**Heated shaker for small laboratory tubes**

**Who and why**
- Molecular biology labs warm and mix small closed tubes together. Moving them between a heater and a mixer costs time and temperature.

**What it must do**
- Hold 24 closed 0.5 mL tubes: 7.9 mm body, 10 mm rim, 30 mm long.
- Let the user change to blocks for other tubes with one hand, without tools, using at most 40 N.
- Shake on the 3 mm orbit that customers' methods state, from 300 to 1,300 rpm.
- Hold any temperature from 5 °C above the room to 95 °C; warm from 25 to 95 °C within 20 minutes.
- Accept a 3 mm reference thermometer.
- Show and set temperature, speed and time.

**Limits**
- Footprint 220 x 260 mm; height 185 mm with the tubes covered.
- Mass 8.5 kg at most, yet it must not creep on the bench.
- 150 N pressed on the middle of the tube field does no harm.
- 10,000 running hours.
- 10 mL spilled at the tubes stays out of the inside. Surfaces are wiped with water and 70% ethanol.
- 100 to 240 V mains, detachable earthed cord (IEC 60320 C13), at most 200 W.
- IEC 61010-1 and 61010-2-010. A control fault must not overheat it.

**Business**
- 3,000 a year; factory cost at most €320.
- The maker builds laboratory instruments. Tooling money is short, so moulds with slanted slides are out. Assemblers do not shim or match pieces.

## Design

## What the orbit and the heat ask

A 3 mm orbit is a throw of 1.5 mm. I design for 1,500 rpm, above the 1,300 asked: 157² x 0.0015 = 37 m/s². With about 0.94 kg moving, the shafts see 35 N, turning with the orbit. The block and its tubes, 0.46 kg, pull sideways with 17 N.

Core and heating plate together weigh about 0.49 kg. Warming them by 70 K takes 0.49 x 900 x 70 = 31 kJ, or 5 minutes at 100 W before losses. A 100 W heater therefore leaves room for losses and stays well inside the mains limit.

## Guiding a hot platform round a circle

| Choice | Options | Verdict |
|---|---|---|
| Keep the platform from turning | Flexible rods | Over the 32 mm between base and carrier, a 3 mm steel rod bent 1.5 mm sees 3 x 205,000 x 3 x 1.5 / 32² = 2,700 MPa. From the floor, 78 mm long, it still sees 455 MPa at each of 7.8 x 10⁸ turns, right at its clamps, where fretting starts cracks. Thinner rods let the platform twist. Out. |
| | Crossed slides | 7.8 x 10⁸ turns x 6 mm is 4,700 km of short strokes on each axis. Out. |
| | Two idle eccentrics | Only rolling bearings. Chosen. |
| Drive | Motor under the crank | A 42 mm motor and a coupling of about 20 mm have 16 mm below the base. That adds 46 mm, less the 14 mm that the pulley frees: 196 mm high. Out. |
| | Motor beside it, with a belt | 164 mm high. Chosen. |
| Hold the block | Screws | Need a tool. Out. |
| | Latch | Moving pieces in the wet, hot basin. Out. |
| | Magnets and two pins | Nothing to operate. Chosen. |
| Base | Aluminium | 1.4 kg in the same shape; the instrument would weigh 5.0 kg. Out. |
| | Cast iron | 3.7 kg, low down. Chosen. |

The driven eccentric stands at the middle of the orbit, the idlers at (±32, −44) mm. Three shafts out of line also carry the platform through the dead centres. Each runs in two 608 bearings in the base and one in the carrier.

Three equal cranks are overconstrained, and nobody may match them at assembly. So each idler's lowest bearing sits in an O-ring. Its 0.015 mm of radial play becomes 0.015 x 31 / 15 = 0.03 mm at the post, which takes up small errors of throw and some of the carrier's growth.

A spring ahead of the idlers stops bearing rattle. Its rate is 5.2 N/mm, and 18.6 mm of compression gives 97 N. About the idlers that presses the middle shaft down with 97 x 11 / 44 = 24 N, plus 9 N of weight. I estimate the rocking load there at 27 N.

Pulley radii of 24 and 13 mm give 1.85 to 1, so 1,500 rpm needs 2,770 from a 3,000 rpm motor. A half-disc counterweight with its screws gives 1,410 g mm, equal to 940 g x 1.5 mm.

## Heat in the block, not in the drive

The core has 8.1 mm wells, 26 mm deep below the block's top, at 17 mm pitch. Two 3.2 mm holes take the thermometer. A foil heater covers the underside of a 10 mm aluminium plate, but for a window in the middle for the sensors and four holes for the spacers, and is pressed on by silicone sponge and a steel sheet. Four PPS spacers hold the plate 18 mm above the carrier.

A bimetal cut-out in series with the heater opens at 150 °C without software and is reset by hand. That is too late: water in the closed tubes would stand at about 4.8 bar and could burst them open. The cut-out must open lower, as close above the plate's normal heat as it can without false trips; fault runs with filled tubes have to settle the value. A glass-filled PBT jacket covers the top and upper sides of the hot core.

With the block off, the plate lies bare near 95 °C and can burn the hand that wipes the basin. So the controller switches the heater off when the block is lifted. A code magnet in the core tells it: with a remanence of 1,000 mT, 1,000 x 37.7 / (2π x 10.5³) = 5 mT reach the Hall sensor under the skirt, and 0.7 mT once the block is 10 mm up. That doesn't cool the plate, so the label in front of the skirt carries the hot-surface sign, which warns with the power off too.

## A block that seats itself

Four magnets pull steel keepers with an estimated 15 N each when hot. With 4.3 N of weight and friction of 0.3 they hold 19 N against 17 N, or 18 N with the lid on. That is too close to rely on at 1,500 rpm; at the 1,300 asked, the pull is 14 N. The friction has to be measured, wet too. Tipped over the plate's edge, the cold block needs 68 x 30.5 / 65.4 = 32 N. The pins are coned above a 1.5 mm land so that it tips off freely. One hole is a slot, so a cold block fits a hot plate.

## Where a spill goes

The moving skirt forms a basin round the plate, sealed by a gasket. Below the plate's top it holds (6,570 − 4,570) x 3.5 mm³ = 7 mL, and the gap round the block about as much again. The skirt overhangs a raised rim on the cover. What runs down the outside of the jacket passes over the skirt into a recess 2 mm deep, which holds more than 25 mL: (160 x 150 − 117 x 83) x 2 mm³, less the corners. One closed film covers keys and display, and a lip seal wipes the knob's shaft.

## Pieces, materials and processes

| Pieces | Material | Process and what it asks |
|---|---|---|
| Lower shell; cover | ABS V0; PC-ABS V0 | Injection moulding: 3 mm walls, draft. The panel's slanted pilot holes are drilled, which saves slides. |
| Skirt, block jacket | PBT-GF30 V0 | Injection moulding; it stands the heat beside the plate |
| Spacers; lid; speed disc; keys and knob | PPS-GF40; PC; POM; ABS | Injection moulding |
| Core, heating plate | Aluminium 6061-T6 | Milled and anodised; flat contact faces |
| Carrier | Aluminium A380 | Die cast, seats bored |
| Base | Cast iron | Sand cast; three wells bored in one set-up |
| Eccentrics | Steel C45 | Turned, seats ground |
| Sleeves, keepers; pulleys | 11SMnPb30; 6061-T6 | Turned |
| Chassis, clamp sheet | Galvanised DX51D | Laser cut; chassis bent once |
| Counterweight, motor plate | S235 | Laser cut, zinc plated |
| Films, label; knob seal; gasket | PET; EPDM; silicone sponge | Die cut; the label is printed black on yellow |
| Preload spring | Spring steel | Coiled, closed ends |
| Circuit boards | FR4 | Etched and soldered |

Cost settles the carrier. Milled from solid it would start as 1 kg of bar and end at about 0.14 kg.

Bought: motor, belt, bearings, 24 V supply, fan, display, encoder, switches, mains inlet, heater, cut-out, sensors, magnets, pins and fasteners.

## Building from the base upward

1. Fit main board, fan and supply to the chassis.
2. Build the shafts with their bearings, lay the O-rings in the base, and fit shafts, pulley, counterweight, motor and belt.
3. Stand the spring in its seat, clamp the carrier down and screw it to the three posts.
4. Add spacers, clamp sheet, heater, plate and gasket. Screw the drive to the chassis.
5. Fit inlet and switch, drop the shell over, then close the fitted cover from below.
6. Screw on the skirt, which squeezes the gasket. Set the block on.

## Check against the brief

| Target | Verdict |
|---|---|
| 24 tubes; 3 mm thermometer | Met: 8.1 and 3.2 mm holes; the thermometer goes in with the lid off |
| Block change, 40 N | To be tested; 32 N estimated |
| 3 mm orbit | Met: 1.5 mm throw |
| 300 to 1,300 rpm | Top speed met by the ratio: 1,300 x 24 / 13 = 2,400 rpm, of the motor's 3,000; low speed to be tested |
| Temperature range, 20 minutes | To be tested; 5 minutes before losses |
| Show and set values | Met: display, four keys, knob |
| 220 x 260 x 185 mm | Met: 200 x 237 x 164, over the rocker and lid |
| 8.5 kg | Met: 7.3 kg |
| No creeping | To be tested |
| 150 N on the middle | To be tested; 1.4 MPa in the spacers, but the 2 mm chassis floor bends between feet 188 mm apart |
| 10,000 hours | To be tested, belt, motor and the leads that flex with the platform above all |
| 10 mL spill | To be tested, above all while it shakes; at rest the basin holds about 14 mL and the recess over 25 mL |
| Wiping | To be tested; the lid is wiped cold |
| Mains and cord | Met: 100 to 240 V supply, C14 inlet |
| 200 W | Met: 128 W of load, about 151 W at 85% efficiency |
| IEC 61010, control fault | Control fault not met: the cut-out is independent, but 150 °C is too hot for closed tubes. Protection from burns to be tested: the heater goes off without the block and the sign warns, but the bare plate stays hot for a while, and the jacket may need an insulated grip for changing a hot block. The rest to be tested |
| €320 | Not costed, nor is the tooling: nine injection moulds and a casting die. Both have to be priced for 3,000 a year. Die-cast carrier, standard bearings and slide-free cover serve it. |
| No slanted slides, no matching | Slides met: drilled pilot holes, and straight slides for the jacket's slots. Matching to be tested: the idlers lean by only 0.03 mm, and errors of throw and the carrier's growth have to be summed against that first |

Weak spots:
- The block's grip has little margin. If it slips, the pins catch it after their play, and the magnets must pull harder; 40 N at the hand allows about 20 N each.
- The thrust margin at the middle shaft is thin: 33 N against 27. If it rattles with the lid on, the spring must be stiffer.
- The counterweight balances in one plane only. A couple of about 35 N x 45 mm = 1.6 N m remains for the heavy base. Should that creep, a second counterweight in another plane is needed.
- The platform stops anywhere on its circle.
- A spill in the basin must be wiped out with the block off, and only once the plate has cooled. Until then only the sign guards the hand. This stays open: the risk assessment for IEC 61010 must settle whether the plate needs a guard.

Still missing from the model that follows, and holding up its release:
- the earlier trip against overheating

design.py (build123d, millimetres) builds the pieces and their assembly, and ends with product, the parts list, where each made piece names the folder of its shop programs. Its other words: bodies: what moves as one, the first standing still; joins: how the copies of a body hold; joints: a tree, each at 0 in the pose drawn; holds_by: the pair that keeps a setting, or hand, or load; loose: taken away before the rest moves; flexible: thin and springy; stops: copies that meet at the end of a range; loops: pins that close a linkage; couples: gears, screws, belts and cables; followers: pushed along until they touch; springs: their two ends; cables: drawn only; order: each copy with the way it comes from, and how far; show: about six seconds of the product at work; beside: lies by the product; bends: pressed aside as the other moves; in_place: wound, tied or threaded where it sits; yearly: how many are made in a year; spec: the ratings, loads, sizes and flows of such a product. Part 1 of 2:

FILE: design.py
"""Heating thermo shaker with an exchangeable block for 24 tubes of 0.5 mL."""

from functools import cache
from math import asin, atan, cos, degrees, radians, sin, tan

from build123d import *


# Housing
width, depth, foot_z, top_z = 200, 235, 4, 124
wall, wall_draft = 3, 2.5
cove_r = wall / 2  # the cover's inside corners
front_r, side_r, side_y, rear_r = 32, 345, -20, 25  # the sides sweep in toward the front
slope, crease_y, flank_x, flank_r = 49.5, -62.5, 70, 26
seam_z, seam_gap = 119.5, 0.4
seam_arc = [(-120, 58.3), (-73, 85.5), (-32, seam_z)]
lip_h, lip_t, lip_play, lip_y = 1.5, 1.4, 0.2, -78  # the shell's lip runs round sides and back
recess_size, recess_z, recess_blend = (162, 152, 20), 122, 3
opening, rim_t, rim_z = (113, 79, 8), 2, 124.8
posts = {70: [(-79, -82), (79, -82)], 100: [(-82, 98), (82, 98)]}  # by length
label_y, label_side = -44.5, 14

# Panel: x across, y up the slope from the crease, z out of the face
panel = Plane((0, crease_y, top_z), (1, 0, 0), (0, -sin(radians(slope)), cos(radians(slope))))
overlay_top, overlay_bottom, overlay_t = (69, -5), (67, -74), 0.15
overlay_sink = 2 * overlay_t  # the closed film and its backing lie flush
window, display_y = (58, 30), -31
display_glass, display_z = (63, 35), -8
display_screws = [(x, display_y + y) for x in (-36, 36) for y in (-16, 16)]
key_d, key_y, key_travel = 10, -62.5, 0.3
crown_z = 0.1 - overlay_t  # the film is drawn flat, into the crown that lifts it
keys = [(-46 + 20 * i, key_y) for i in range(4)]
knob_at, knob_d, knob_z, knob_h, knob_travel = (46.5, -57.5), 21, 1.5, 9, 0.5
board_t, key_board_z, key_hub_z = 1.6, -11.5, -4.6
plunger_root, plunger_z = key_board_z + 2, key_board_z + 9.5
encoder_d, encoder_flat, encoder_floor, encoder_tip = 6, 1.5, key_board_z + 1, key_board_z + 20
key_board_outline = [(-62, -71.5), (64, -71.5), (64, -46), (40, -46), (40, -53), (-62, -53)]
key_board_screws, key_port = [*[(x, -66.5) for x in (-57, -16, 24)], (59.5, knob_at[1])], (32.5, key_y)
panel_openings = [([(0, display_y)], (64.4, 36.4, 1)), (keys, (13, 12, 3)), ([knob_at], (9, 9, 3))]
panel_seats, pilot_d, pilot_z = [(display_screws, display_z), (key_board_screws, key_board_z)], 1.75, -2.2

# Block, skirt and lid: z from the seat, the top of the heating plate
seat_z, block_y = 118, 25.5
pitch, well_d, well_depth = 17, 8.1, 26  # tube 0.5 hole
well_mouth_d = 8.4  # the core's chamfer ends flush with the jacket's hole
well_straight, well_tip_d = 12, 5  # the taper under the tube's cone
wells = [((i - 2.5) * pitch, (j - 1.5) * pitch) for j in range(4) for i in range(6)]
core_size, core_h = (99, 65, 3), 26
block_h, jacket_t, shoulder_z, jacket_z = 28, 1.8, 20, 12.2
jacket_top, jacket_band = (103.4, 69.8, 5), (106.4, 72.8, 6.5)
probes, probe_d, probe_depth = [(-47, pitch), (47, -pitch)], 3.2, 15
dimples = [(-pitch, 0), (pitch, 0)]
slot_x, slot_z, slot_size = 25, 22, (7, 1.8)
magnets = [(x, y) for x in (-pitch, pitch) for y in (-pitch, pitch)]
magnet_d, magnet_h, magnet_skin = 12, 7, 0.5  # 16 N each, 15 N hot: friction holds the loaded block at top speed
keeper_d, keeper_t, keeper_sink, jacket_seat_d, jacket_boss_h = 16, 3, 0.1, 8, 6.5
pins, pin_d, pin_proud, pin_sunk = [(-32, 0), (32, 0)], 4, 4, 6  # the block goes on either way round
pin_land, pin_tip_d = 1.5, 2  # coned above the land, so that the block tips off freely
pin_hole_d, pin_slot_l, pin_lead_in, pin_depth = 4.1, 5, 0.6, 6  # one hole is a slot, so that a cold block fits a hot plate
code_x, code_d, code_h = 46, 4, 3
codes = [(-code_x, 0), (code_x, 0)]
skirt_size, skirt_z, skirt_edge_z, skirt_top_z, skirt_crown = (130, 98, 14), 5.4, 9.2, 11.5, 78
skirt_t, tray_mouth, tray_flare, tray_z = 2, (105, 71, 5.5), 11, -5.5  # a sealed basin that leads the block onto its pins
skirt_screws, seal_washer_t = [(x, y) for x in (-45.5, 45.5) for y in (-24, 24)], 0.5
skirt_cove_r, floor_cove_r = skirt_t / 2, 0.7  # inside corners; the floor's ends short of the sealing washers
lid_h, lid_t, lid_play, lid_at = 26, 1.8, 0.3, (-145, 40)
rib_r, lid_grip, lid_catch = 1.2, 0.2, 0.3

# Heating plate
plate_size, plate_t, ledge_w = (82, 68, 6), 10, 3.5
gasket_t, gasket_squeeze = 3, 1  # drawn free, into the tray's floor that squeezes it
ledge_z = tray_z - gasket_t + gasket_squeeze
heater_t, sponge_t, sponge_squeeze, sheet_t, heater_window = 0.8, 3, 0.9, 1.5, (50, 20, 3)  # the sponge is drawn free, into the sheet that squeezes it
sheet_z = -plate_t - heater_t - sponge_t + sponge_squeeze - sheet_t
spacers, spacer_h, spacer_d, spigot_d = [(x, y) for x in (-30, 30) for y in (-22, 22)], 18, 11, 7.5
cutout_x, sensor_at, plate_tap = -7, (12, 0), 6
cutout_screws = [(cutout_x - 12, 0), (cutout_x + 12, 0)]

# Drive: x and y from the middle eccentric
throw = 1.5
drive_y = block_y - throw
shafts = [(0, 0), (-32, -44), (32, -44)]
bearing_bore, bearing_d, bearing_w, bearing_lip_d = 8, 22, 7, 18  # 608
slip = 0.03  # play of pulleys and outer rings
bearing_seat_d, seat_chamfer = bearing_d + slip, 0.5  # the outer rings line up on the shafts and are bonded with retaining compound
cord_d, gland_d, gland_w = 1.5, 24.5, 2  # but each idler's lowest ring floats in an O-ring, so that the idler leans to errors of throw and to heat
base_size, base_y, base_t, base_z, base_draft = (176, 122, 12), -5, 30, 55, 2
bay_w, bay_y = 96, 40  # room for the mains receptacles and for the fan's air
legs, leg_d = [(x, y) for x in (-70, 70) for y in (-48, 39)], 22
bore_depth, journal_short, shaft_tap = 22, 0.6, 9  # the washers clamp the narrowest rings before they meet the shaft
gland_z = bearing_w / 2 - bore_depth
sleeve_d, sleeve_l = 12, bore_depth - 2 * bearing_w
collar_d, collar_h, step_d, step_h, flat_y, flat_z = 15, 24, 11, 1, -6.5, 3
belt_d, belt_z, pulley_r, motor_pulley_r, rim_h = 3, 12.5, 24, 13, 6  # 1,500 rpm at the block is 2,800 at the motor
hub_d, hub_z, motor_hub_d, motor_hub_z, set_screw_z, motor_set_screw_z = 28, 1.5, 16, 4, 5.5, 6.7
weight_r, weight_t = 36, 6  # 1,410 g mm, against 940 g on the throw
weight_screws = [(18.5 * sin(radians(a)), -18.5 * cos(radians(a))) for a in (-45, 45)]
disc_d, disc_z, disc_t, barrier_x = 30, 7, 1.5, 47
groove_d, groove_z, groove_w = 14.2, 4.5, 2  # takes the barb of the speed disc
barrier_screws = [(barrier_x + 11, shafts[2][1] + y) for y in (-4, 4)]
motor_x, motor_d, motor_l, motor_shaft_d, motor_flat, notch_w = -62, 42, 42, 5, 2, 47
motor_plate_size, motor_plate_t, motor_plate_y = (38, 80, 4), 3, 32
motor_screws = [(12.5 * cos(radians(a)), 12.5 * sin(radians(a))) for a in range(45, 360, 90)]
carrier_z, carrier_size, carrier_y, carrier_t = seat_z - plate_t - spacer_h, (110, 100, 8), -17, 3
carrier_boss_z, carrier_pad_z = base_z + collar_h - carrier_z, -8
carrier_post_z, reader_z = seat_z + tray_z - carrier_z, 17
reader_x, reader_size, reader_screw_y, reader_port = 49, (13, 31, 1), 11, (3, 0)
carrier_clip, base_clip, clip_x, clip_z, clip_bore = (-9, 23), (66, 36), 9, 3.25, 4.5  # the clips squeeze bundles of 4.8 and 5.2
spring_at, spring_sink = (0, -55), 2  # 100 N ahead of the idlers lift them and press the middle shaft down: no bearing's thrust reverses
spring_d, spring_wire, spring_coils, spring_free = 14, 1.8, 11, 52
spring_room = carrier_z - carrier_t - base_z + spring_sink
spring_lean = atan(throw / spring_room)
spring_l = round(spring_room / cos(spring_lean) - spring_d * tan(spring_lean), 1)

# Chassis and electrics
chassis_z, chassis_t, bend_r = 7, 2, 2
floor_z = chassis_z + chassis_t
back_w, back_h, relief_w, back_notch = 124, 108, 3, (116, 52)
back_angle = 90 + wall_draft
back = Plane((0, depth / 2 - wall - 0.3 - (floor_z - foot_z) * tan(radians(wall_draft)), floor_z), (-1, 0, 0),
             (0, cos(radians(wall_draft)), sin(radians(wall_draft))))
inlet_at, switch_at, rocker_angle = (32, 23), (-6, 23), 12  # on the back, seen from behind
inlet_screws = [(inlet_at[0] + x, inlet_at[1]) for x in (-18, 18)]
fan_at, fan_side, fan_t, fan_bore = (-37, 24), 40, 20, 38
fan_holes = [(x, y) for x in (-16, 16) for y in (-16, 16)]
fan_screws = [(fan_at[0] + x, fan_at[1] + y) for x, y in fan_holes[::3]]
vent_w, grille = 3.5, [18, 28, 34, 34, 34, 28, 18]
feet = [(x, y) for x in (-64, 64) for y in (-92, 96)]
stud_at, mains_clip = (-10, 92), (-80, -4)
supply_y, supply_z, supply_size = -76, floor_z + 6, (104, 62, 40)  # raised over the air inlet
supply_screws = [(x, supply_y + y) for x in (-40, 40) for y in (-22, 22)]
main_y, main_size, standoff_h = 78, (110, 56, 2), 6  # upright on the back, where its plugs are reached with the cover off
main_screws = [(x, y) for x in (-50.5, 50.5) for y in (-23.5, 23.5)]
main_ports = {"supply": (39, -12), "heater": (42, 12), "motor": (8, -23), "fan": (-5, -23), "keys": (-50, 0),
              "display": (-32, 23), "sensor": (-2, 23), "reader": (9, 23), "barrier": (36, 23)}
peg_at, peg_d = (main_ports["heater"][0] + 6.4, main_ports["heater"][1]), 3  # the peg of the heater's Mini-Fit Jr socket

# What clicks in the mains switch: z from the rocker's pivot
ridge_z, blade_slope, blade_size, blade_t, chamber_z = -8, 20, (7, 4), 0.4, -10
nose_d, nose_l, guide_d, guide_z, guide_play = 3, 4.5, 4.5, -6.8, 0.05
nose_z = (ridge_z * cos(radians(blade_slope)) + nose_d / 2) / cos(radians(blade_slope + rocker_angle))
rocker_wire, rocker_spring_l, rocker_spring_z = 0.45, 6.5, nose_z - nose_d / 2 + nose_l

# What clicks in the encoder
detents, crest_r, notch_r = 20, 4.6, 5.1
drum_d, drum_z, drum_h = 9, encoder_floor + 1.2, 3.4
ball_d, detent_wire, detent_spring_l = 2, 0.3, 6
notch_slope = atan((notch_r - crest_r * cos(radians(180 / detents))) / (crest_r * sin(radians(180 / detents))))
ball_x = notch_r - ball_d / 2 / cos(notch_slope)
detent_seat = Plane((ball_x - ball_d / 2 - detent_spring_l, 0, drum_z + drum_h / 2), (0, 1, 0), (1, 0, 0))
dome_d, dome_t, dome_rise, dome_preload = 9, 0.09, 0.32, 0.05  # drawn free, into the shaft that it presses outward
dome_z = encoder_floor + dome_rise - dome_preload

edge_break = 0.4
CUT, O = Mode.SUBTRACT, [(0, 0)]


# Features that many pieces share; each works on the part that is being built

def pad(size, z0, z1, draft=0, at=(0, 0), on=Plane.XY, mode=Mode.ADD):
    """A rounded rectangle (length, width, radius), extruded from z0 to z1."""
    with BuildSketch(on.offset(z0)) as sketch:
        with Locations(at):
            RectangleRounded(*size)
    extrude(sketch.sketch, z1 - z0, taper=draft, mode=mode)


def rounds(places, d, z0, z1, draft=0, on=Plane.XY, mode=Mode.ADD):
    """Circles, extruded from z0 to z1: bosses or holes."""
    with BuildSketch(on.offset(z0)) as sketch:
        with Locations(*places):
            Circle(d / 2)
    extrude(sketch.sketch, z1 - z0, taper=draft, mode=mode)


def turned(*points):
    """A profile of (radius, z), revolved about z."""
    with BuildSketch(Plane.XZ) as sketch:
        Polygon(*points, align=None)
    revolve(sketch.sketch, Axis.Z)


def grown(size, by):
    return size[0] + 2 * by, size[1] + 2 * by, size[2] + by


def level(part, z):
    """The edges that lie at one height."""
    return part.edges().filter_by(lambda edge: all(abs((edge @ t).Z - z) < 1e-4 for t in (0, 0.5, 1)))


def d_shape(d, flat):
    """A circle with a flat at y = -flat."""
    with BuildSketch() as sketch:
        Circle(d / 2)
        split(bisect_by=Plane.XZ.offset(flat), keep=Keep.BOTTOM)
    return sketch.sketch


# Housing

def plan(inset):
    """The outline at the foot of the shell."""
    turn = degrees(asin((side_y + depth / 2 - front_r) / (side_r - front_r)))
    with BuildSketch() as sketch:
        with BuildLine():
            FilletPolyline((0, depth / 2), (width / 2, depth / 2), (width / 2, side_y), radius=rear_r)
            side = JernArc((width / 2, side_y), (0, -1), side_r, -turn)
            corner = JernArc(side @ 1, side % 1, front_r, turn - 90)
            Line(corner @ 1, (0, -depth / 2))
            mirror(about=Plane.YZ)
        make_face()
        offset(amount=-inset)
    return sketch.sketch


@cache
def walls(inset):
    with BuildPart() as part:
        extrude(plan(inset).moved(Pos(0, 0, foot_z)), top_z - foot_z, (0, 0, 1), taper=wall_draft)
    return part.part


@cache
def hood(inset):
    """The walls, cut by the top and by the sloping front with its round flanks."""
    with BuildPart() as part:
        add(walls(inset))
        with BuildSketch(Plane(panel.origin, panel.x_dir, -panel.y_dir)):
            with Locations((0, -inset)):
                RectangleRounded(2 * (flank_x + flank_r - inset), 2 * depth, flank_r - inset, align=(Align.CENTER, Align.MAX))
        extrude(amount=depth, both=True, mode=Mode.INTERSECT)
        if inset:
            split(bisect_by=Plane.XY.offset(top_z - inset), keep=Keep.BOTTOM)
            fillet(level(part, top_z - inset), cove_r)
    return part.part


@cache
def under_seam(drop):
    """All that lies lower than drop under the seam."""
    with BuildPart() as part:
        with BuildSketch(Plane.YZ):
            with BuildLine():
                ThreePointArc(*seam_arc)
                Polyline(seam_arc[2], (depth, seam_z), (depth, -top_z), (-depth, -top_z), (-depth, seam_arc[0][1]), seam_arc[0])
            make_face()
        extrude(amount=width, both=True)
    return part.part.moved(Pos(0, 0, -drop))


def lip(play):
    return (walls(lip_t + play) & under_seam(-lip_h)).split(Plane.XZ.offset(-lip_y - play), Keep.BOTTOM)


def make_lower_shell():
    with BuildPart() as shell:
        add(walls(0) & under_seam(seam_gap))
        add(walls(lip_t + lip_play) & under_seam(0))
        add(lip(lip_play))
        add(walls(wall), mode=CUT)
        add(walls(lip_t).split(Plane.XY.offset(floor_z), Keep.BOTTOM), mode=CUT)  # rebate for the chassis
        with BuildSketch(Plane.XZ):  # the chassis shows its back here
            Trapezoid(back_notch[0] + 2, back_notch[1], 88, align=(Align.CENTER, Align.MIN))
        extrude(amount=-depth, mode=CUT)
    return shell.part


def overlay_outline(margin=0):
    (top_x, top_y), (low_x, low_y) = overlay_top, overlay_bottom
    with BuildSketch() as sketch:
        Polygon((-low_x, low_y), (low_x, low_y), (top_x, top_y), (-top_x, top_y), align=None)
        fillet(sketch.vertices().group_by(Axis.Y)[0], 5)
        fillet(sketch.vertices().group_by(Axis.Y)[-1], 2.5)
        offset(amount=margin)
    return sketch.sketch


def cover_moulding():
    centre = (0, drive_y)
    with BuildPart() as cover:
        add(hood(0))
        nose = cover.edges().filter_by(GeomType.LINE).filter_by(Axis.X).sort_by(Axis.Z)[2]
        fillet(nose, 3)
        fillet(level(cover, top_z), 1.5)
        add([under_seam(0), hood(wall), lip(0)], mode=CUT)
        pad(grown(recess_size, 1.2), top_z - wall, recess_z - wall, 45, centre)
        pad(recess_size, top_z, recess_z, 45, centre, mode=CUT)
        fillet(cover.faces().filter_by(Plane.XY).sort_by(Axis.Z)[-1].inner_wires()[0].edges() + level(cover, recess_z).filter_by(
            lambda edge: abs(edge.center().X) < recess_size[0] / 2 and abs(edge.center().Y - drive_y) < recess_size[1] / 2), recess_blend)
        pad(grown(opening, rim_t), recess_z, rim_z, 2, centre)
        pad(opening, recess_z - wall, rim_z, 2, centre, mode=CUT)
        for length, places in posts.items():
            with BuildPart(mode=Mode.PRIVATE) as bosses:
                rounds(places, 9.5, floor_z + length, top_z, -0.6)
                rounds(places, 4.8, floor_z + length, top_z, 0.6, mode=CUT)
                rounds(places, 5, floor_z + length, floor_z + length + 8, mode=CUT)  # inserts M4, as set
                add(hood(wall / 2), mode=Mode.INTERSECT)
            add(bosses.part)
        with BuildSketch(panel):
            add(overlay_outline(0.7))
        extrude(amount=-overlay_sink, taper=55, mode=CUT)
        for places, (across, along, radius) in panel_openings:
            for place in places:  # openings behind the overlay draw upright with the core
                x, y, z = panel.from_local_coords((*place, -(wall + overlay_sink) / 2))
                span = along * cos(radians(slope)) + (wall - overlay_sink) * sin(radians(slope))
                pad((across, span, radius), z - along / 2 - 3, z + along / 2 + 3, 0.6, (x, y), mode=CUT)
        for places, height in panel_seats:
            with BuildPart(mode=Mode.PRIVATE) as ribs:  # upright ribs whose ends lie parallel to the panel
                for x, y, z in [panel.from_local_coords((*place, height)) for place in places]:
                    pad((4, 16, 1), z - 2.2, z + 16, -0.6, (x, y - 6))
                split(bisect_by=panel.offset(height), keep=Keep.TOP)
                split(bisect_by=panel.offset(-wall + 0.5), keep=Keep.BOTTOM)
            add(ribs.part)
    return cover.part


def make_cover():
    with BuildPart() as cover:
        add(cover_moulding())
        for places, height in panel_seats:  # the pilot holes are drilled, as the mould has no slanted slide
            rounds(places, pilot_d, height, pilot_z, on=panel, mode=CUT)
    return cover.part


def make_overlay():
    """One closed film over keys and display."""
    with BuildPart() as overlay:
        extrude(overlay_outline(), overlay_t, (0, 0, 1))
        rounds([knob_at], 8, 0, overlay_t, mode=CUT)
    return overlay.part


def make_overlay_backing():
    """The adhesive spacer under the film, which leaves window and keys free."""
    with BuildPart() as backing:
        add(make_overlay())
        pad((*window, 2), 0, overlay_t, at=(0, display_y), mode=CUT)
        rounds(keys, key_d, 0, overlay_t, mode=CUT)
    return backing.part


def make_knob_seal():
    with BuildPart() as seal:  # stuck on the film under the knob; its lip wipes the shaft
        rounds(O, 15, 0, 0.5)
        rounds(O, encoder_d - 0.4, 0, 0.5, mode=CUT)
    return seal.part


def make_label():
    with BuildPart() as label:
        with BuildSketch() as sketch:
            RegularPolygon(label_side / 3 ** 0.5, 3, rotation=90)
            fillet(sketch.vertices(), 0.5)
        extrude(amount=0.2)
        with BuildSketch(Plane.XY.offset(0.2)):  # the hot-surface sign ISO 7010 W017 is printed; it is drawn as a recess
            with Locations((0, -2.4)):
                Rectangle(7, 0.7)
            wave = [(0.4 * sin(radians(60 * i)), 0.6 * i - 1.4) for i in range(7)]
            with Locations((-1.8, 0), (0, 0), (1.8, 0)):
                Polygon(*[(x + 0.35, y) for x, y in wave], *[(x - 0.35, y) for x, y in wave[::-1]], align=None)
        extrude(amount=-0.05, mode=CUT)
    return label.part


def make_key():
    with BuildPart() as key:  # the film keeps it seated on the plunger
        with BuildSketch(Plane.XZ):
            with BuildLine():
                crown = TangentArc((0, crown_z), (key_d / 2, -0.8), tangent=(1, 0))
                Polyline(crown @ 1, (key_d / 2, plunger_z), (0, plunger_z), crown @ 0)
            make_face()
        revolve(axis=Axis.Z)
        rounds(O, 7, plunger_z, key_hub_z, 1)
        rounds(O, 3.44, key_hub_z, plunger_z, mode=CUT)  # pressed home on the switch's 3.5 plunger
    return key.part


def make_knob():
    top, socket = knob_z + knob_h, knob_z + 0.5
    with BuildPart() as knob:
        rounds(O, knob_d, knob_z, top, 3)
        fillet(level(knob, top), 0.6)
        face_d = knob_d - 4
        rounds(O, face_d, top, top - 0.5, 5, mode=CUT)
        rounds(O, face_d - 0.9, top - 0.5, top - 0.2, 5)
        rounds(O, knob_d - 3.2, knob_z, encoder_tip, 3, mode=CUT)
        rounds(O, 8.4, encoder_tip, socket, 1)
        extrude(d_shape(encoder_d + 0.02, encoder_flat + 0.01).moved(Pos(0, 0, socket)), encoder_tip - socket, taper=0.5, mode=CUT)  # 6 mm D shaft
        with Locations((0, -encoder_flat - 0.3, socket + 0.8)):  # a barb that the slit hub presses 0.2 onto the flat
            Cylinder(0.5, 2, rotation=(0, 90, 0))
        pad((10, 1.4, 0.3), socket, encoder_tip, 1, mode=CUT)  # slit, so that the hub springs onto the shaft
    return knob.part


# Block, skirt and lid

taper_z, tip_z = block_h - well_straight, block_h - well_depth + well_tip_d / 2
contact_size = grown(plate_size, -ledge_w)


def make_core():
    with BuildPart() as well:
        turned((0, core_h), (well_mouth_d / 2, core_h), (well_d / 2, core_h - (well_mouth_d - well_d) / 2), (well_d / 2, taper_z), (well_tip_d / 2, tip_z), (0, tip_z))
        with Locations((0, 0, tip_z)):
            Sphere(well_tip_d / 2)
    with BuildPart() as core:
        pad(core_size, 0, core_h)
        with Locations(*wells):
            add(well.part, mode=CUT)
        rounds(probes, probe_d, core_h, core_h - probe_depth, mode=CUT)
        rounds(magnets, jacket_seat_d, core_h, core_h - jacket_boss_h, mode=CUT)
        rounds(magnets, 3.4, 0, core_h, mode=CUT)
        rounds(magnets, keeper_d + 0.2, 0, keeper_sink + keeper_t, mode=CUT)
        rounds(pins, pin_hole_d, 0, pin_depth, mode=CUT)
        pad((pin_slot_l, pin_hole_d, pin_d / 2), 0, pin_depth, at=pins[0], mode=CUT)
        rounds(pins, pin_hole_d + 2 * pin_lead_in, 0, 1, 45, mode=CUT)
        rounds(codes, code_d + 0.1, 0, keeper_sink + code_h, mode=CUT)
    return core.part


def make_jacket():
    with BuildPart() as jacket:
        pad(jacket_band, jacket_z, shoulder_z, 1)
        fillet(level(jacket, shoulder_z), 0.5)
        pad(jacket_top, shoulder_z, block_h, 1)
        fillet(level(jacket, block_h), 0.8)
        pad(grown(jacket_band, -jacket_t), jacket_z, shoulder_z - jacket_t, 1, mode=CUT)
        pad(grown(jacket_top, -jacket_t), shoulder_z - jacket_t, core_h, 1, mode=CUT)
        rounds(magnets, jacket_seat_d - 0.2, core_h, core_h - jacket_boss_h, 1)
        rounds(magnets, 4, core_h - jacket_boss_h, core_h, mode=CUT)
        rounds(wells, well_mouth_d, core_h, block_h, -1, mode=CUT)
        rounds(probes, 4, block_h, core_h, 1, mode=CUT)
        rounds(dimples, 2.6, block_h, block_h - 0.4, 20, mode=CUT)
        for side in (-1, 1):  # slots for the lid's beads
            with Locations(*[(x, side * jacket_top[1] / 2, slot_z) for x in (-slot_x, slot_x)]):
                Box(slot_size[0], 1.6, slot_size[1], mode=CUT)
    return jacket.part


def make_keeper():
    with BuildPart() as keeper:
        turned((3.4, 0), (keeper_d / 2, 0), (keeper_d / 2, keeper_t), (1.7, keeper_t), (1.7, 1.7))
    return keeper.part


def tray(z, by=0):
    """The tray's outline at one height, grown into its wall."""
    return grown(tray_mouth, by - (skirt_top_z - z) * tan(radians(tray_flare)))


def make_skirt():
    with BuildPart() as hollow:
        pad(grown(skirt_size, -skirt_t), skirt_z, skirt_edge_z - skirt_t, 3)
        extrude(hollow.faces().sort_by(Axis.Z)[-1], skirt_top_z - skirt_edge_z + 0.1, taper=skirt_crown)  # runs out inside the tray's wall
        fillet(level(hollow, skirt_edge_z - skirt_t), skirt_cove_r)
    with BuildPart() as skirt:
        pad(skirt_size, skirt_z, skirt_edge_z, 3)
        extrude(skirt.faces().sort_by(Axis.Z)[-1], skirt_top_z - skirt_edge_z, taper=skirt_crown)
        fillet(level(skirt, skirt_edge_z), 1.5)
        add(hollow.part, mode=CUT)
        pad(tray(skirt_top_z - 1, skirt_t), skirt_top_z - 1, tray_z, tray_flare)
        fillet(skirt.edges(Select.NEW), skirt_cove_r)
        pad(tray_mouth, skirt_top_z, tray_z + skirt_t, tray_flare, mode=CUT)
        fillet(level(skirt, tray_z + skirt_t), floor_cove_r)
        pad(grown(contact_size, 0.5), tray_z, tray_z + skirt_t, mode=CUT)
        rounds(skirt_screws, 3.4, tray_z, tray_z + skirt_t, mode=CUT)
    return skirt.part


def make_lid():
    inside, bead_z, rib_y = grown(jacket_top, lid_play), slot_z - shoulder_z, jacket_top[1] / 2 - lid_grip + rib_r
    with BuildPart() as hollow:
        pad(inside, 0, lid_h - lid_t, 1)
        fillet(level(hollow, lid_h - lid_t), 3 - lid_t)
        for x in (-slot_x, slot_x):  # ribs spread the long walls, and their beads click into the jacket's slots
            rounds([(x, -rib_y), (x, rib_y)], 2 * rib_r, bead_z, lid_h, -0.6, mode=CUT)
            with Locations((x, lid_catch - rib_y, bead_z), (x, rib_y - lid_catch, bead_z)):
                Sphere(rib_r, mode=CUT)
    with BuildPart() as lid:
        pad(grown(inside, lid_t), 0, lid_h, 1)
        fillet(level(lid, lid_h), 3)
        add(hollow.part, mode=CUT)
    return lid.part


# Heating plate

def make_heating_plate():
    with BuildPart() as plate:
        pad(plate_size, -plate_t, ledge_z)
        pad(contact_size, ledge_z, 0)
        with Locations(*spacers):  # the only holes that pass through; the screws' heads are bedded in silicone sealant
            CounterSinkHole(2.25, 4.7, counter_sink_angle=90)
        rounds(pins, pin_d, 0, -pin_sunk - 1, mode=CUT)
        rounds(magnets, magnet_d + 0.2, -plate_t, -magnet_skin, mode=CUT)
        rounds([*cutout_screws, sensor_at], 3, -plate_t, plate_tap - plate_t, mode=CUT)
        rounds([*cutout_screws, sensor_at], 2.5, -plate_t, plate_tap + 1.5 - plate_t, mode=CUT)
    return plate.part


def make_gasket():
    """Seals the tray's floor to the plate's ledge."""
    with BuildPart() as gasket:
        pad(plate_size, 0, gasket_t)
        pad(contact_size, 0, gasket_t, mode=CUT)
    return gasket.part


def make_layer(thickness):
    """Heater and clamp sheet share one outline."""
    with BuildPart() as layer:
        pad(plate_size, 0, thickness)
        pad(heater_window, 0, thickness, mode=CUT)
        rounds(spacers, spigot_d + 0.5, 0, thickness, mode=CUT)
    return layer.part


def make_clamp_sheet():
    return make_layer(sheet_t)


def make_spacer():
    shoulder = spacer_h + plate_t + sheet_z
    with BuildPart() as spacer:
        rounds(O, spacer_d, shoulder, 0, 1.5)
        rounds(O, spigot_d, shoulder, spacer_h, 1)
        rounds(O, 4.8, 0, spacer_h, 0.6, mode=CUT)
    return spacer.part


# Drive

carrier_pads = [*spacers, carrier_clip]
reader_screws = [(reader_x, y) for y in (-reader_screw_y, reader_screw_y)]


def carrier_casting():
    with BuildPart() as casting:
        pad(carrier_size, 0, -7, 1.5, (0, carrier_y))
        pad(grown(carrier_size, -2.5), -7, -carrier_t, 4, (0, carrier_y), mode=CUT)
        for a, b in [shafts[:2], shafts[::2], shafts[1:], *[(shafts[0], place) for place in spacers[1::2]]]:  # ribs
            with BuildSketch(Plane.XY.offset(-carrier_t)):
                with BuildLine():
                    line = Line(a, b)
                SlotArc(line, 3)
            extrude(amount=-4, taper=4)
        rounds(shafts, bearing_d + 7, -carrier_t, carrier_boss_z, 2)
        rounds(carrier_pads, 8, -carrier_t, carrier_pad_z, 3)
        rounds([spring_at], 9, -carrier_t, -7, 3)
        rounds(skirt_screws, 7, 0, carrier_post_z, 1.2)
        rounds(reader_screws, 7, 0, reader_z, 1.2)
        fillet(level(casting, -carrier_t), 0.8)
        fillet(level(casting, 0).filter_by(lambda edge: edge.is_closed), 1)
        rounds([spring_at], 5, -7, 0, 4, mode=CUT)
        rounds(shafts, bearing_lip_d, carrier_boss_z + bearing_w - 0.5, 0, 5, mode=CUT)
        rounds(shafts, bearing_d - 0.6, carrier_boss_z, carrier_boss_z + bearing_w - 0.5, 4, mode=CUT)
    return casting.part


def make_carrier():
    with BuildPart() as carrier:
        add(carrier_casting())
        rounds(shafts, bearing_seat_d, carrier_boss_z, carrier_boss_z + bearing_w, mode=CUT)
        rounds(shafts, bearing_seat_d + 2 * seat_chamfer, carrier_boss_z, carrier_boss_z + 1, 45, mode=CUT)
        rounds(carrier_pads, 4, carrier_pad_z, 0, mode=CUT)
        for places, top in ((skirt_screws, carrier_post_z), (reader_screws, reader_z)):
            rounds(places, 3, top, top - 8, mode=CUT)
            rounds(places, 2.5, top, top - 9.5, mode=CUT)
    return carrier.part


leg_z = floor_z - base_z
base_taps = [(motor_x, -motor_plate_y), (motor_x, motor_plate_y), base_clip]


def base_casting(stock=0):
    with BuildPart() as casting:
        with BuildSketch(Plane.XY.offset(stock)) as outline:
            with Locations((0, base_y)):
                RectangleRounded(*base_size)
            with Locations((motor_x - notch_w / 2, 0)):  # the motor hangs in this notch
                SlotCenterToCenter(notch_w, notch_w, mode=CUT)
            fillet(outline.vertices().group_by(Axis.X)[0].filter_by_position(Axis.Y, -notch_w, notch_w).sort_by_distance((0, 0))[:2], 5)
            with Locations((0, bay_y)):
                RectangleRounded(bay_w, bay_w, 8, align=(Align.CENTER, Align.MIN), mode=CUT)
            fillet(outline.vertices().group_by(Axis.Y)[-1].filter_by_position(Axis.X, -bay_w / 2 - 1, bay_w / 2 + 1), 5)
            offset(amount=stock * tan(radians(base_draft)))
        extrude(amount=-base_t - stock, taper=base_draft)
        rounds(legs, leg_d, -base_t, leg_z - stock, 3)
        fillet(level(casting, -base_t).filter_by(lambda edge: edge.is_closed), 3)
    return casting.part


def make_base():
    with BuildPart() as base:
        add(base_casting())
        rounds(shafts, bearing_seat_d, 0, -bore_depth, mode=CUT)
        rounds(shafts, bearing_lip_d, 0, -base_t, mode=CUT)
        rounds(shafts, bearing_seat_d + 2 * seat_chamfer, 0, -1, 45, mode=CUT)
        rounds(shafts[1:], gland_d, gland_z - gland_w / 2, gland_z + gland_w / 2, mode=CUT)
        rounds([spring_at], spring_d + 0.5, 0, -spring_sink, mode=CUT)
        for places, d, tap_drill, z, way in ((base_taps, 4, 3.3, 0, -1), (barrier_screws, 3, 2.5, 0, -1), (legs, 5, 4.2, leg_z, 1)):
            rounds(places, d, z, z + way * 3 * d, mode=CUT)
            rounds(places, tap_drill, z, z + way * (3 * d + 3), mode=CUT)
    return base.part


journal_z, post_z = journal_short - bore_depth, collar_h + bearing_w - journal_short


def make_eccentric():
    with BuildPart() as shaft:
        rounds(O, bearing_bore, 0, journal_z)  # ground 8 h6 for bearings 608, which the end screws clamp
        rounds(O, step_d, 0, step_h)
        rounds(O, collar_d, step_h, groove_z - groove_w / 2)
        rounds(O, groove_d, step_h, groove_z + groove_w / 2)
        rounds(O, collar_d, groove_z + groove_w / 2, collar_h - step_h)
        rounds([(0, throw)], step_d, collar_h - step_h, collar_h)
        rounds([(0, throw)], bearing_bore, collar_h, post_z)
        chamfer(level(shaft, journal_z) + level(shaft, post_z), edge_break)
        with Locations((0, flat_y, flat_z)):  # the set screw bears here, and so times the counterweight
            Box(collar_d, 2, collar_h, align=(Align.CENTER, Align.MAX, Align.MIN), mode=CUT)
        for place, z, way in (((0, 0), journal_z, 1), ((0, throw), post_z, -1)):
            rounds([place], 4, z, z + way * shaft_tap, mode=CUT)
            rounds([place], 3.3, z, z + way * (shaft_tap + 2.4), mode=CUT)
    return shaft.part


def make_sleeve():
    with BuildPart() as sleeve:
        rounds(O, sleeve_d, 0, sleeve_l)
        rounds(O, bearing_bore + 0.2, 0, sleeve_l, mode=CUT)
    return sleeve.part


def make_preload_spring():
    return ring(spring_d, spring_d - 2 * spring_wire, spring_l)


def belt_wheel(r, hub, hub_bottom, bore, screw_d, screw_z):
    low, high = belt_z - rim_h / 2, belt_z + rim_h / 2
    with BuildPart() as wheel:
        turned((bore / 2, hub_bottom), (hub / 2, hub_bottom), (hub / 2, low), (r, low), (r, high), (bore / 2, high))
        chamfer([level(wheel, z).sort_by(SortBy.RADIUS)[-1] for z in (hub_bottom, low, high)], edge_break)
        with Locations((0, 0, belt_z)):
            Torus(r, belt_d / 2, mode=CUT)
        rounds([(0, screw_z)], screw_d, 0, hub, on=Plane.XZ, mode=CUT)
    return wheel.part


def make_pulley():
    with BuildPart() as pulley:
        add(belt_wheel(pulley_r, hub_d, hub_z, collar_d + slip, 4, set_screw_z))
        rounds(weight_screws, 4.5, hub_z, collar_h, mode=CUT)
    return pulley.part


def make_motor_pulley():
    return belt_wheel(motor_pulley_r, motor_hub_d, motor_hub_z, motor_shaft_d + slip, 3, motor_set_screw_z)


def make_counterweight():
    with BuildPart() as weight:
        with BuildSketch() as sketch:
            Circle(weight_r)
            split(bisect_by=Plane.XZ)
            fillet(sketch.vertices().filter_by_position(Axis.Y, -1, 1), 3)
            Circle(hub_d / 2)
            Circle(collar_d / 2 + 0.2, mode=CUT)
            with Locations(*weight_screws):
                Circle(2, mode=CUT)
        extrude(amount=weight_t)
    return weight.part


def make_speed_disc():
    with BuildPart() as disc:
        with BuildSketch(Plane.XY.offset(disc_z)):
            Circle(disc_d / 2)
            with PolarLocations(disc_d / 2, 8, 22.5):
                RectangleRounded(8, 4, 0.5, mode=CUT)
        extrude(amount=disc_t)
        rounds(O, collar_d + 4, disc_z, flat_z, 1)
        extrude(d_shape(collar_d - 0.08, -flat_y - 0.04).moved(Pos(0, 0, flat_z)), collar_h, mode=CUT)
        turned((collar_d / 2, groove_z - 0.9), (collar_d / 2, groove_z + 0.9), (groove_d / 2 + 0.1, groove_z + 0.6))  # barb, ramped so that it strips off the core
    return disc.part


def make_motor_plate():
    with BuildPart() as plate:
        with BuildSketch():
            RectangleRounded(*motor_plate_size)
            Circle(7.65, mode=CUT)
            with Locations(*motor_screws):
                Circle(1.7, mode=CUT)
            with Locations((0, -motor_plate_y), (0, motor_plate_y)):  # slots to tension the belt
                SlotCenterToCenter(5, 4.5, mode=CUT)
        extrude(amount=motor_plate_t)
    return plate.part


# Chassis and boards

bend_y = back.origin.Y - bend_r * tan(radians(wall_draft)) - (bend_r + chassis_t) / cos(radians(wall_draft))
back_root = bend_r / cos(radians(wall_draft)) + (bend_r + chassis_t) * tan(radians(wall_draft))
standoffs = [(x, main_y + y) for x, y in main_screws]
base_screws = [(x, drive_y + y) for x, y in legs]


def chassis_floor():
    with BuildSketch() as sketch:
        add(plan(lip_t + 0.5))
        with Locations((0, bend_y)):
            Rectangle(back_w + 2 * relief_w, 20, align=(Align.CENTER, Align.MIN), mode=CUT)
        with Locations(*[(side * (back_w + relief_w) / 2, bend_y) for side in (-1, 1)]):
            Rectangle(relief_w, 2 * relief_w, mode=CUT)
        with Locations((0, supply_y)):
            with GridLocations(7, 0, 15, 1):  # air inlet
                SlotOverall(30, vent_w, rotation=90, mode=CUT)
        for places, d in (([*feet, mains_clip, *supply_screws], 5.4), ([stud_at], 4), (base_screws, 5.5), (posts[70] + posts[100], 4.5)):
            with Locations(*places):
                Circle(d / 2, mode=CUT)
    return sketch.sketch


def chassis_back():
    with BuildSketch() as sketch:
        with Locations((0, back_root)):
            Rectangle(back_w, back_h - back_root, align=(Align.CENTER, Align.MIN))
        fillet(sketch.vertices().group_by(Axis.Y)[-1], 3)
        with Locations(inlet_at):
            RectangleRounded(27.5, 31.5, 1, mode=CUT)
        with Locations(*inlet_screws, *standoffs):
            Circle(2.1, mode=CUT)
        with Locations(*fan_screws):
            Circle(1.7, mode=CUT)
        with Locations(switch_at):
            Rectangle(19.2, 12.9, mode=CUT)
        for i, length in enumerate(grille, -3):  # air outlet
            with Locations((fan_at[0] + i * (vent_w + chassis_t), fan_at[1])):
                SlotOverall(length, vent_w, rotation=90, mode=CUT)
    return sketch.sketch


def make_chassis():
    with BuildPart() as chassis:
        extrude(chassis_floor().moved(Pos(0, 0, chassis_z)), chassis_t, (0, 0, 1))
        with BuildSketch(Plane.XZ.offset(-bend_y)):
            with Locations((0, chassis_z + chassis_t / 2)):
                Rectangle(back_w, chassis_t)
        revolve(axis=Axis((0, bend_y, floor_z + bend_r), (1, 0, 0)), revolution_arc=back_angle)
        extrude(chassis_back().moved(back.location), chassis_t, -back.z_dir)
    return chassis.part


def make_main_board():
    with BuildPart() as board:
        pad(main_size, 0, board_t)
        rounds(main_screws, 3.2, 0, board_t, mode=CUT)
        rounds([peg_at], peg_d, 0, board_t, mode=CUT)
    return board.part


def make_key_board():
    with BuildPart() as board:
        with BuildSketch() as sketch:
            Polygon(*key_board_outline, align=None)
            fillet(sketch.vertices(), 1)
            with Locations(*[(knob_at[0] + x, knob_at[1]) for x in (-5.6, 5.6)]):  # for the encoder's lugs
                SlotOverall(2.8, 1.5, rotation=90, mode=CUT)
        extrude(amount=board_t)
        rounds(key_board_screws, 2.7, 0, board_t, mode=CUT)
    return board.part


def make_reader_board():
    with BuildPart() as board:
        pad(reader_size, 0, board_t)
        rounds([(0, y) for _, y in reader_screws], 3.2, 0, board_t, mode=CUT)
    return board.part


# Bought parts, by their outsides; mains switch and encoder also with what makes their clicks

def ring(d, bore, height, z=0):
    with BuildPart() as part:
        rounds(O, d, z, z + height)
        if bore:
            rounds(O, bore, z, z + height, mode=CUT)
    return part.part


def screw(d, length, head_d, head_h):
    with BuildPart() as part:
        turned((0, -length), (d / 2, -length), (d / 2, 0), (head_d / 2, 0), (head_d / 2, head_h / 2), (head_d / 3, head_h), (0, head_h))
        with BuildSketch(Plane.XY.offset(head_h)):
            RegularPolygon(0.36 * d, 6)
        extrude(amount=-head_h / 2, mode=CUT)
    return part.part


def countersunk(d, length):
    with BuildPart() as part:
        turned((0, -length), (d / 2, -length), (d / 2, -0.62 * d), (1.12 * d, 0), (0, 0))
        with BuildSketch():
            RegularPolygon(0.36 * d, 6)
        extrude(amount=-0.4 * d, mode=CUT)
    return part.part


def clinch_nut(d, shank_d, body_d, height):
    with BuildPart() as part:
        turned((d / 2, -0.9), (shank_d / 2, -0.9), (shank_d / 2, 0), (body_d / 2, 0), (body_d / 2, height), (d / 2, height))
    return part.part


def hexagon(height, tapped, stud=0, d=4, flats=7):
    """A nut, or a hexagon post with a stud on top."""
    with BuildPart() as part:
        with BuildSketch():
            RegularPolygon(flats / 2, 6, major_radius=False)
        extrude(amount=height)
        rounds(O, d, 0, tapped, mode=CUT)
        if stud:
            rounds(O, d, height, height + stud)
    return part.part


def make_pin():
    with BuildPart() as pin:  # the shank is 0.04 tight in its reamed hole
        turned((0, -pin_sunk), (pin_d / 2 + 0.02, -pin_sunk), (pin_d / 2 + 0.02, 0), (pin_d / 2, 0), (pin_d / 2, pin_land), (pin_tip_d / 2, pin_proud), (0, pin_proud))
    return pin.part


def make_fan():
    with BuildPart() as fan:
        pad((fan_side, fan_side, 3), 0, fan_t)
        rounds(O, fan_bore, 0, fan_t, mode=CUT)
        rounds(fan_holes, 3.4, 0, fan_t, mode=CUT)
        rounds(O, 20, 0, fan_t - 1)
        with BuildSketch():  # struts; the blades are left out
            with PolarLocations(fan_bore / 4, 4, 45):
                Rectangle(fan_bore / 2 + 1, 2)
        extrude(amount=2)
    return fan.part


def make_foot():
    with BuildPart() as foot:
        turned((2.1, 0), (10, 0), (8.5, -chassis_z), (4.5, -chassis_z), (4.5, -3), (2.1, -3))
    return foot.part


def make_motor():
    with BuildPart() as motor:
        rounds(O, motor_d, 0, -motor_l)
        rounds(O, 15, 0, 2)
        rounds(O, motor_shaft_d + 0.06, 2, -20, mode=CUT)
        rounds(motor_screws, 3, 0, -6, mode=CUT)
    return motor.part


def make_motor_shaft():
    with BuildPart() as shaft:
        rounds(O, motor_shaft_d, -20, 3.5)
        extrude(d_shape(motor_shaft_d, motor_flat).moved(Pos(0, 0, 3.5)), 13.5)
    return shaft.part


def make_belt():
    lean = asin((pulley_r - motor_pulley_r) / -motor_x)
    large, small = [[(x - r * sin(lean), side * r * cos(lean)) for side in (1, -1)] for x, r in ((0, pulley_r), (motor_x, motor_pulley_r))]
    with BuildPart() as belt:
        with BuildLine() as path:
            ThreePointArc(large[0], (pulley_r, 0), large[1])
            Line(large[1], small[1])
            ThreePointArc(small[1], (motor_x - motor_pulley_r, 0), small[0])
            Line(small[0], large[0])
        with BuildSketch(Plane(large[0], z_dir=(cos(lean), sin(lean), 0))):
            Circle(belt_d / 2)
        sweep(path=path.wire())
    return belt.part


def make_light_barrier():
    with BuildPart() as barrier:
        pad((10, 6, 0.5), 0, 13, at=(1, 0))
        pad((10, 15, 1), 0, 2, at=(10, 0))
        pad((10, 8, 0.5), disc_z - 1.5, disc_z + 3, at=(-3, 0), mode=CUT)
        rounds([(x - barrier_x, y - shafts[2][1]) for x, y in barrier_screws], 3.2, 0, 2, mode=CUT)
    return barrier.part


def make_cutout():
    with BuildPart() as cutout:
        pad((31, 8, 3), 0, -1)
        rounds(O, 16, 0, -11)
        pad((4.8, 19, 0.5), -11, -11.8)
        rounds(O, 3, -11, -14)  # reset button
        rounds([(x - cutout_x, y) for x, y in cutout_screws], 3.2, 0, -1, mode=CUT)
    return cutout.part


def lug(bore, barrel):
    """A ring lug with its barrel toward +x."""
    with BuildPart() as part:
        rounds(O, 2 * bore, 0, 1)
        pad((7, barrel, 0.5), 0, barrel, at=(bore + 4.5, 0))
        pad((5, 3, 0.5), 0, 1, at=(bore + 1, 0))
        rounds(O, bore + 0.2, 0, 1, mode=CUT)
    return part.part


def make_clip():
    with BuildPart() as clip:
        pad((14, 9, 1), 0, 2, at=(2.5, 0))
        rounds([(clip_x, clip_z)], 2 * clip_z, -4.5, 4.5, on=Plane.XZ)
        rounds([(clip_x, clip_z)], clip_bore, -4.5, 4.5, on=Plane.XZ, mode=CUT)
        rounds(O, 4.3, 0, 2, mode=CUT)
    return clip.part


def make_supply():
    length, breadth, height = supply_size
    with BuildPart() as supply:
        pad((length, breadth, 1), 0, height)
        pad((length + 12, 26, 1), 8, 18)  # terminals: mains at -x, 24 V at +x
        rounds([(x, y - supply_y) for x, y in supply_screws], 3, 0, 6, mode=CUT)
    return supply.part


def make_inlet():
    with BuildPart() as inlet:
        pad((44, 33.5, 4), 0, 3)
        pad((27, 31, 1), 0, -19)
        with BuildSketch(Plane.XY.offset(3)) as mouth:  # IEC 60320 C14
            with Locations((0, 5)):
                Rectangle(24.5, 16.5)
            chamfer(mouth.vertices().group_by(Axis.Y)[-1], 4.5)
        extrude(amount=-17, mode=CUT)
        for x, y, tip in ((-7, 3, -2), (7, 3, -2), (0, 7, 1)):
            pad((2, 4, 0.2), -14, tip, at=(x, y))
            pad((0.8, 4.8, 0.1), -19, -26, at=(x, y))
        pad((22, 8, 1), 3, 3.8, at=(0, -10))  # fuse drawer
        rounds([(x - inlet_at[0], 0) for x, _ in inlet_screws], 3.2, 0, 3, mode=CUT)
    return inlet.part


def make_switch():
    with BuildPart() as switch:
        pad((21, 15, 1), 0, 2)
        pad((19, 12.7, 0.3), 0, -11)
        for side in (-1, 1):
            with BuildSketch(Plane.XZ):  # snap arms
                Polygon(*[(side * x, z) for x, z in ((9.5, -chassis_t), (10.1, -chassis_t), (9.5, -7))], align=None)
            extrude(amount=3, both=True)
            pad((0.8, 4.8, 0.1), -11, -17, at=(side * 3.5, 0))
        pad((17.4, 10.4, 0.3), 2, -1.5, mode=CUT)
        pad((12, 6, 0.3), 0, chamber_z, mode=CUT)
        rounds(O, 2.1, -6, 6, on=Plane.XZ, mode=CUT)
    return switch.part

def make_rocker():
    lean = radians(rocker_angle)
    keel = -1.5 / cos(lean)
    with BuildPart() as rocker:
        with BuildSketch(Plane.XZ):
            Polygon((0, keel), (7.5, keel + 7.5 * tan(lean)), (7, 4.5), (0, 3.5), (-7, 4.5), (-7.5, keel + 7.5 * tan(lean)), align=None)
        extrude(amount=5.1, both=True)
        rounds(O, 2, -5.9, 5.9, on=Plane.XZ)
        rounds(O, guide_d, 0, guide_z)
        rounds(O, nose_d + guide_play, guide_z, rocker_spring_z + rocker_spring_l, mode=CUT)
    return rocker.part


def make_rocker_plunger():
    with BuildPart() as plunger:
        rounds(O, nose_d, nose_z, rocker_spring_z)
        with Locations((0, 0, nose_z)):
            Sphere(nose_d / 2)
    return plunger.part


def make_contact_blade():
    length, breadth = blade_size
    end_z = ridge_z - length / 2 * tan(radians(blade_slope))
    top = [(-length / 2, end_z), (0, ridge_z), (length / 2, end_z)]
    with BuildPart() as blade:  # the see-saw stands still on its fulcrum, each half at the slope that the plunger climbs
        with BuildSketch(Plane.XZ):
            Polygon(*[(x, z - blade_t) for x, z in top], *top[::-1], align=None)
        extrude(amount=breadth / 2, both=True)
        pad((0.8, breadth, 0.1), chamber_z, ridge_z - blade_t)
    return blade.part


def make_display():
    with BuildPart() as display:
        pad((*display_glass, 0.3), display_z, -overlay_sink)
        pad((78, 40, 1), display_z, display_z - board_t)
        pad((20, 4, 0.3), display_z - board_t, display_z - 6, at=(0, 12))
        rounds([(x, y - display_y) for x, y in display_screws], 2.5, display_z, display_z - board_t, mode=CUT)
    return display.part


def control(side, height, neck_d, neck_h, stem_d, stem_z):
    """The fixed part of a tactile switch or an encoder; its stem bottoms at stem_z."""
    with BuildPart() as part:
        pad((side, side, 0.3), key_board_z, key_board_z + height)
        rounds(O, neck_d, key_board_z + height, key_board_z + height + neck_h)
        rounds(O, stem_d + 0.06, stem_z, top_z, mode=CUT)
    return part.part


def make_encoder():
    with BuildPart() as encoder:
        add(control(12, 6.5, 7, 5, encoder_d, encoder_floor))
        with BuildSketch(Plane.XY.offset(encoder_floor)):  # the notches run along the shaft, so that the ball slides in them when the knob is pushed
            Polygon(*[Vector((notch_r, crest_r)[i % 2], 0).rotate(Axis.Z, 180 * i / detents) for i in range(2 * detents)], align=None)
        extrude(amount=drum_z + drum_h - encoder_floor, mode=CUT)
        rounds(O, dome_d - 1, encoder_floor, dome_z - knob_travel, mode=CUT)  # the dome snaps through onto this contact
    return encoder.part


def make_encoder_dome():
    with BuildPart() as dome:
        with BuildSketch(Plane.XZ):
            with BuildLine():
                under, over = [TangentArc((0, z + dome_rise), (dome_d / 2, z), tangent=(1, 0)) for z in (0, dome_t)]
                Line(under @ 0, over @ 0)
                Line(under @ 1, over @ 1)
            make_face()
        revolve(axis=Axis.Z)
    return dome.part


def make_encoder_shaft():
    with BuildPart() as shaft:
        rounds(O, 1, dome_z + dome_t, drum_z)
        rounds(O, drum_d, drum_z, drum_z + drum_h)
        rounds(O, encoder_d, drum_z, knob_z)
        rounds(O, ball_d + guide_play, 0, drum_d, on=detent_seat, mode=CUT)
        extrude(d_shape(encoder_d, encoder_flat).moved(Pos(0, 0, knob_z)), encoder_tip - knob_z)
    return shaft.part


def at(places, z, frame=Location(), flip=False):
    """A place for each point; flipped for what is put in from below."""
    return [frame * Pos(x, y, z) * Rot(180 * flip, 0, 0) for x, y in places]


seat, drive, deck = Pos(0, block_y, seat_z), Pos(0, drive_y, base_z), Pos(0, block_y, carrier_z)
motor_place, face, rear = drive * Pos(motor_x, 0, 0), panel.location, back.location
rocker_place, knob_place = rear * Pos(*switch_at) * Rot(0, -rocker_angle, 0), face * Pos(*knob_at)
detent_place = knob_place * detent_seat.location
upright = rear * Pos(0, main_y, -standoff_h) * Rot(0, 180, 0)
spring_place = drive * Pos(spring_at[0], spring_at[1] + throw / 2, spring_room / 2 - spring_sink) * Rot(-degrees(spring_lean), 0, 0) * Pos(0, 0, -spring_l / 2)
bearings = [*at(shafts, -bearing_w, drive), *at(shafts, -bore_depth, drive), *at(shafts, carrier_boss_z, deck)]
shaft_ends = [*at(shafts, -bore_depth, drive, True), *at(shafts, carrier_boss_z + bearing_w, deck)]
clips = [*at([carrier_clip], 0, deck), drive * Pos(*base_clip) * Rot(0, 0, 90), Pos(*mains_clip, floor_z) * Rot(0, 0, 180)]
earths = [Pos(*stud_at, floor_z + z) * Rot(0, 0, angle) for z, angle in ((0, 180), (5, -90))]  # the inlet's lug has its own nut
motor_plate_screws = [(0, -motor_plate_y), (0, motor_plate_y)]

if __name__ == "__main__":
    m3, m4 = screw(3, 8, 5.6, 2.4), screw(4, 8, 8, 3.1)
    inner_ring, outer_ring, washer = ring(12.5, bearing_bore, bearing_w), ring(bearing_d, 13, bearing_w), ring(9, 4.3, 0.8)
    key, keeper, spacer, eccentric, foot = make_key(), make_keeper(), make_spacer(), make_eccentric(), make_foot()
    assembly = Compound(children=[
        Location() * make_chassis(),  # Chassis-1
        Location() * make_lower_shell(),  # Lower shell-1
        Location() * make_cover(),  # Cover-1
        face * Pos(0, 0, -overlay_sink) * make_overlay_backing(),  # Overlay backing-1
        face * Pos(0, 0, -overlay_t) * make_overlay(),  # Overlay-1
        knob_place * make_knob_seal(),  # Knob seal-1
        Pos(0, label_y, recess_z) * make_label(),  # Label-1
        *[place * key for place in at(keys, 0, face)],  # Key
        knob_place * make_knob(),  # Knob-1
        face * Pos(0, display_y) * make_display(),  # Display-1
        *[place * screw(2.2, 6.5, 4.2, 1.8) for place in at(display_screws, display_z - board_t, face, True)],  # Display screw
        face * Pos(0, 0, key_board_z - board_t) * make_key_board(),  # Key board-1
        *[place * screw(2.2, 9.5, 4.2, 1.8) for place in at(key_board_screws, key_board_z - board_t, face, True)],  # Key board screw
        *[place * control(6, 3.5, 4.5, 0.3, 3.5, plunger_root - key_travel) for place in at(keys, 0, face)],  # Key switch
        *[place * ring(3.5, 0, plunger_z - plunger_root, plunger_root) for place in at(keys, 0, face)],  # Key plunger
        knob_place * make_encoder(),  # Encoder-1
        knob_place * make_encoder_shaft(),  # Encoder shaft-1
        knob_place * Pos(0, 0, encoder_floor) * make_encoder_dome(),  # Encoder dome-1
        detent_place * ring(ball_d, ball_d - 2 * detent_wire, detent_spring_l),  # Detent spring-1
        detent_place * Pos(0, 0, detent_spring_l + ball_d / 2) * Sphere(ball_d / 2),  # Detent ball-1
        *[place * ring(5, 4, 8, -8) for length in posts for place in at(posts[length], floor_z + length, flip=True)],  # Cover insert
        *[place * hexagon(70, 10, 8) for place in at(posts[70], floor_z)],  # Front post
        *[place * hexagon(100, 10, 8) for place in at(posts[100], floor_z)],  # Rear post
        *[place * m4 for place in at(posts[70] + posts[100], chassis_z, flip=True)],  # Post screw
        *[place * foot for place in at(feet, chassis_z)],  # Foot
        *[place * screw(4, 8, 7.6, 2.2) for place in at(feet, chassis_z - 3, flip=True)],  # Foot screw
        *[place * clinch_nut(4, 5.4, 7.9, 2) for place in at(feet, floor_z)],  # Foot nut
        Pos(*stud_at, chassis_z) * ring(4, 0, 15),  # Earth stud-1
        *[place * lug(4, 4) for place in earths],  # Earth lug
        *[place * ring(8, 4.3, 0.8, 1) for place in earths],  # Earth washer
        *[place * Pos(0, 0, 1.8) * hexagon(3.2, 3.2) for place in earths],  # Earth nut
        rear * Pos(*inlet_at) * make_inlet(),  # Mains inlet-1
        *[place * m3 for place in at(inlet_screws, 3, rear)],  # Inlet screw
        *[place * clinch_nut(3, 4.2, 6.3, 1.5) for place in at(inlet_screws, -chassis_t, rear, True)],  # Inlet nut
        rear * Pos(*switch_at) * make_switch(),  # Mains switch-1
        rocker_place * make_rocker(),  # Rocker-1
        rocker_place * Pos(0, 0, rocker_spring_z) * ring(nose_d, nose_d - 2 * rocker_wire, rocker_spring_l),  # Rocker spring-1
        rocker_place * make_rocker_plunger(),  # Rocker plunger-1
        rear * Pos(*switch_at) * make_contact_blade(),  # Contact blade-1
        rear * Pos(*fan_at, -chassis_t) * Rot(0, 180, 0) * make_fan(),  # Fan-1
        *[place * screw(3, 25, 5.6, 2.4) for place in at(fan_screws, 0, rear)],  # Fan screw
        *[place * hexagon(2.4, 2.4, d=3, flats=5.5) for place in at(fan_screws, -chassis_t - fan_t, rear, True)],  # Fan nut
        *[place * ring(5.4, 3.2, supply_z - chassis_z) for place in at(supply_screws, chassis_z)],  # Supply spacer
        Pos(0, supply_y, supply_z) * make_supply(),  # Power supply-1
        *[place * screw(3, 12, 5.6, 2.4) for place in at(supply_screws, chassis_z, flip=True)],  # Supply screw
        *[place * ring(4.2, 3, standoff_h) for place in at(standoffs, 0, rear, True)],  # Standoff
        upright * make_main_board(),  # Main board-1
        *[place * screw(3, 6, 5.6, 2.4) for place in at(main_screws, board_t, upright)],  # Main board screw
        drive * make_base(),  # Base-1
        *[place * screw(5, 12, 9.5, 2.75) for place in at(base_screws, chassis_z, flip=True)],  # Base screw
        *[place * eccentric for place in at(shafts, 0, drive)],  # Eccentric
        *[place * inner_ring for place in bearings],  # Inner ring
        *[place * outer_ring for place in bearings],  # Outer ring
        *[place * Torus((gland_d - cord_d) / 2, cord_d / 2) for place in at(shafts[1:], gland_z, drive)],  # O-ring
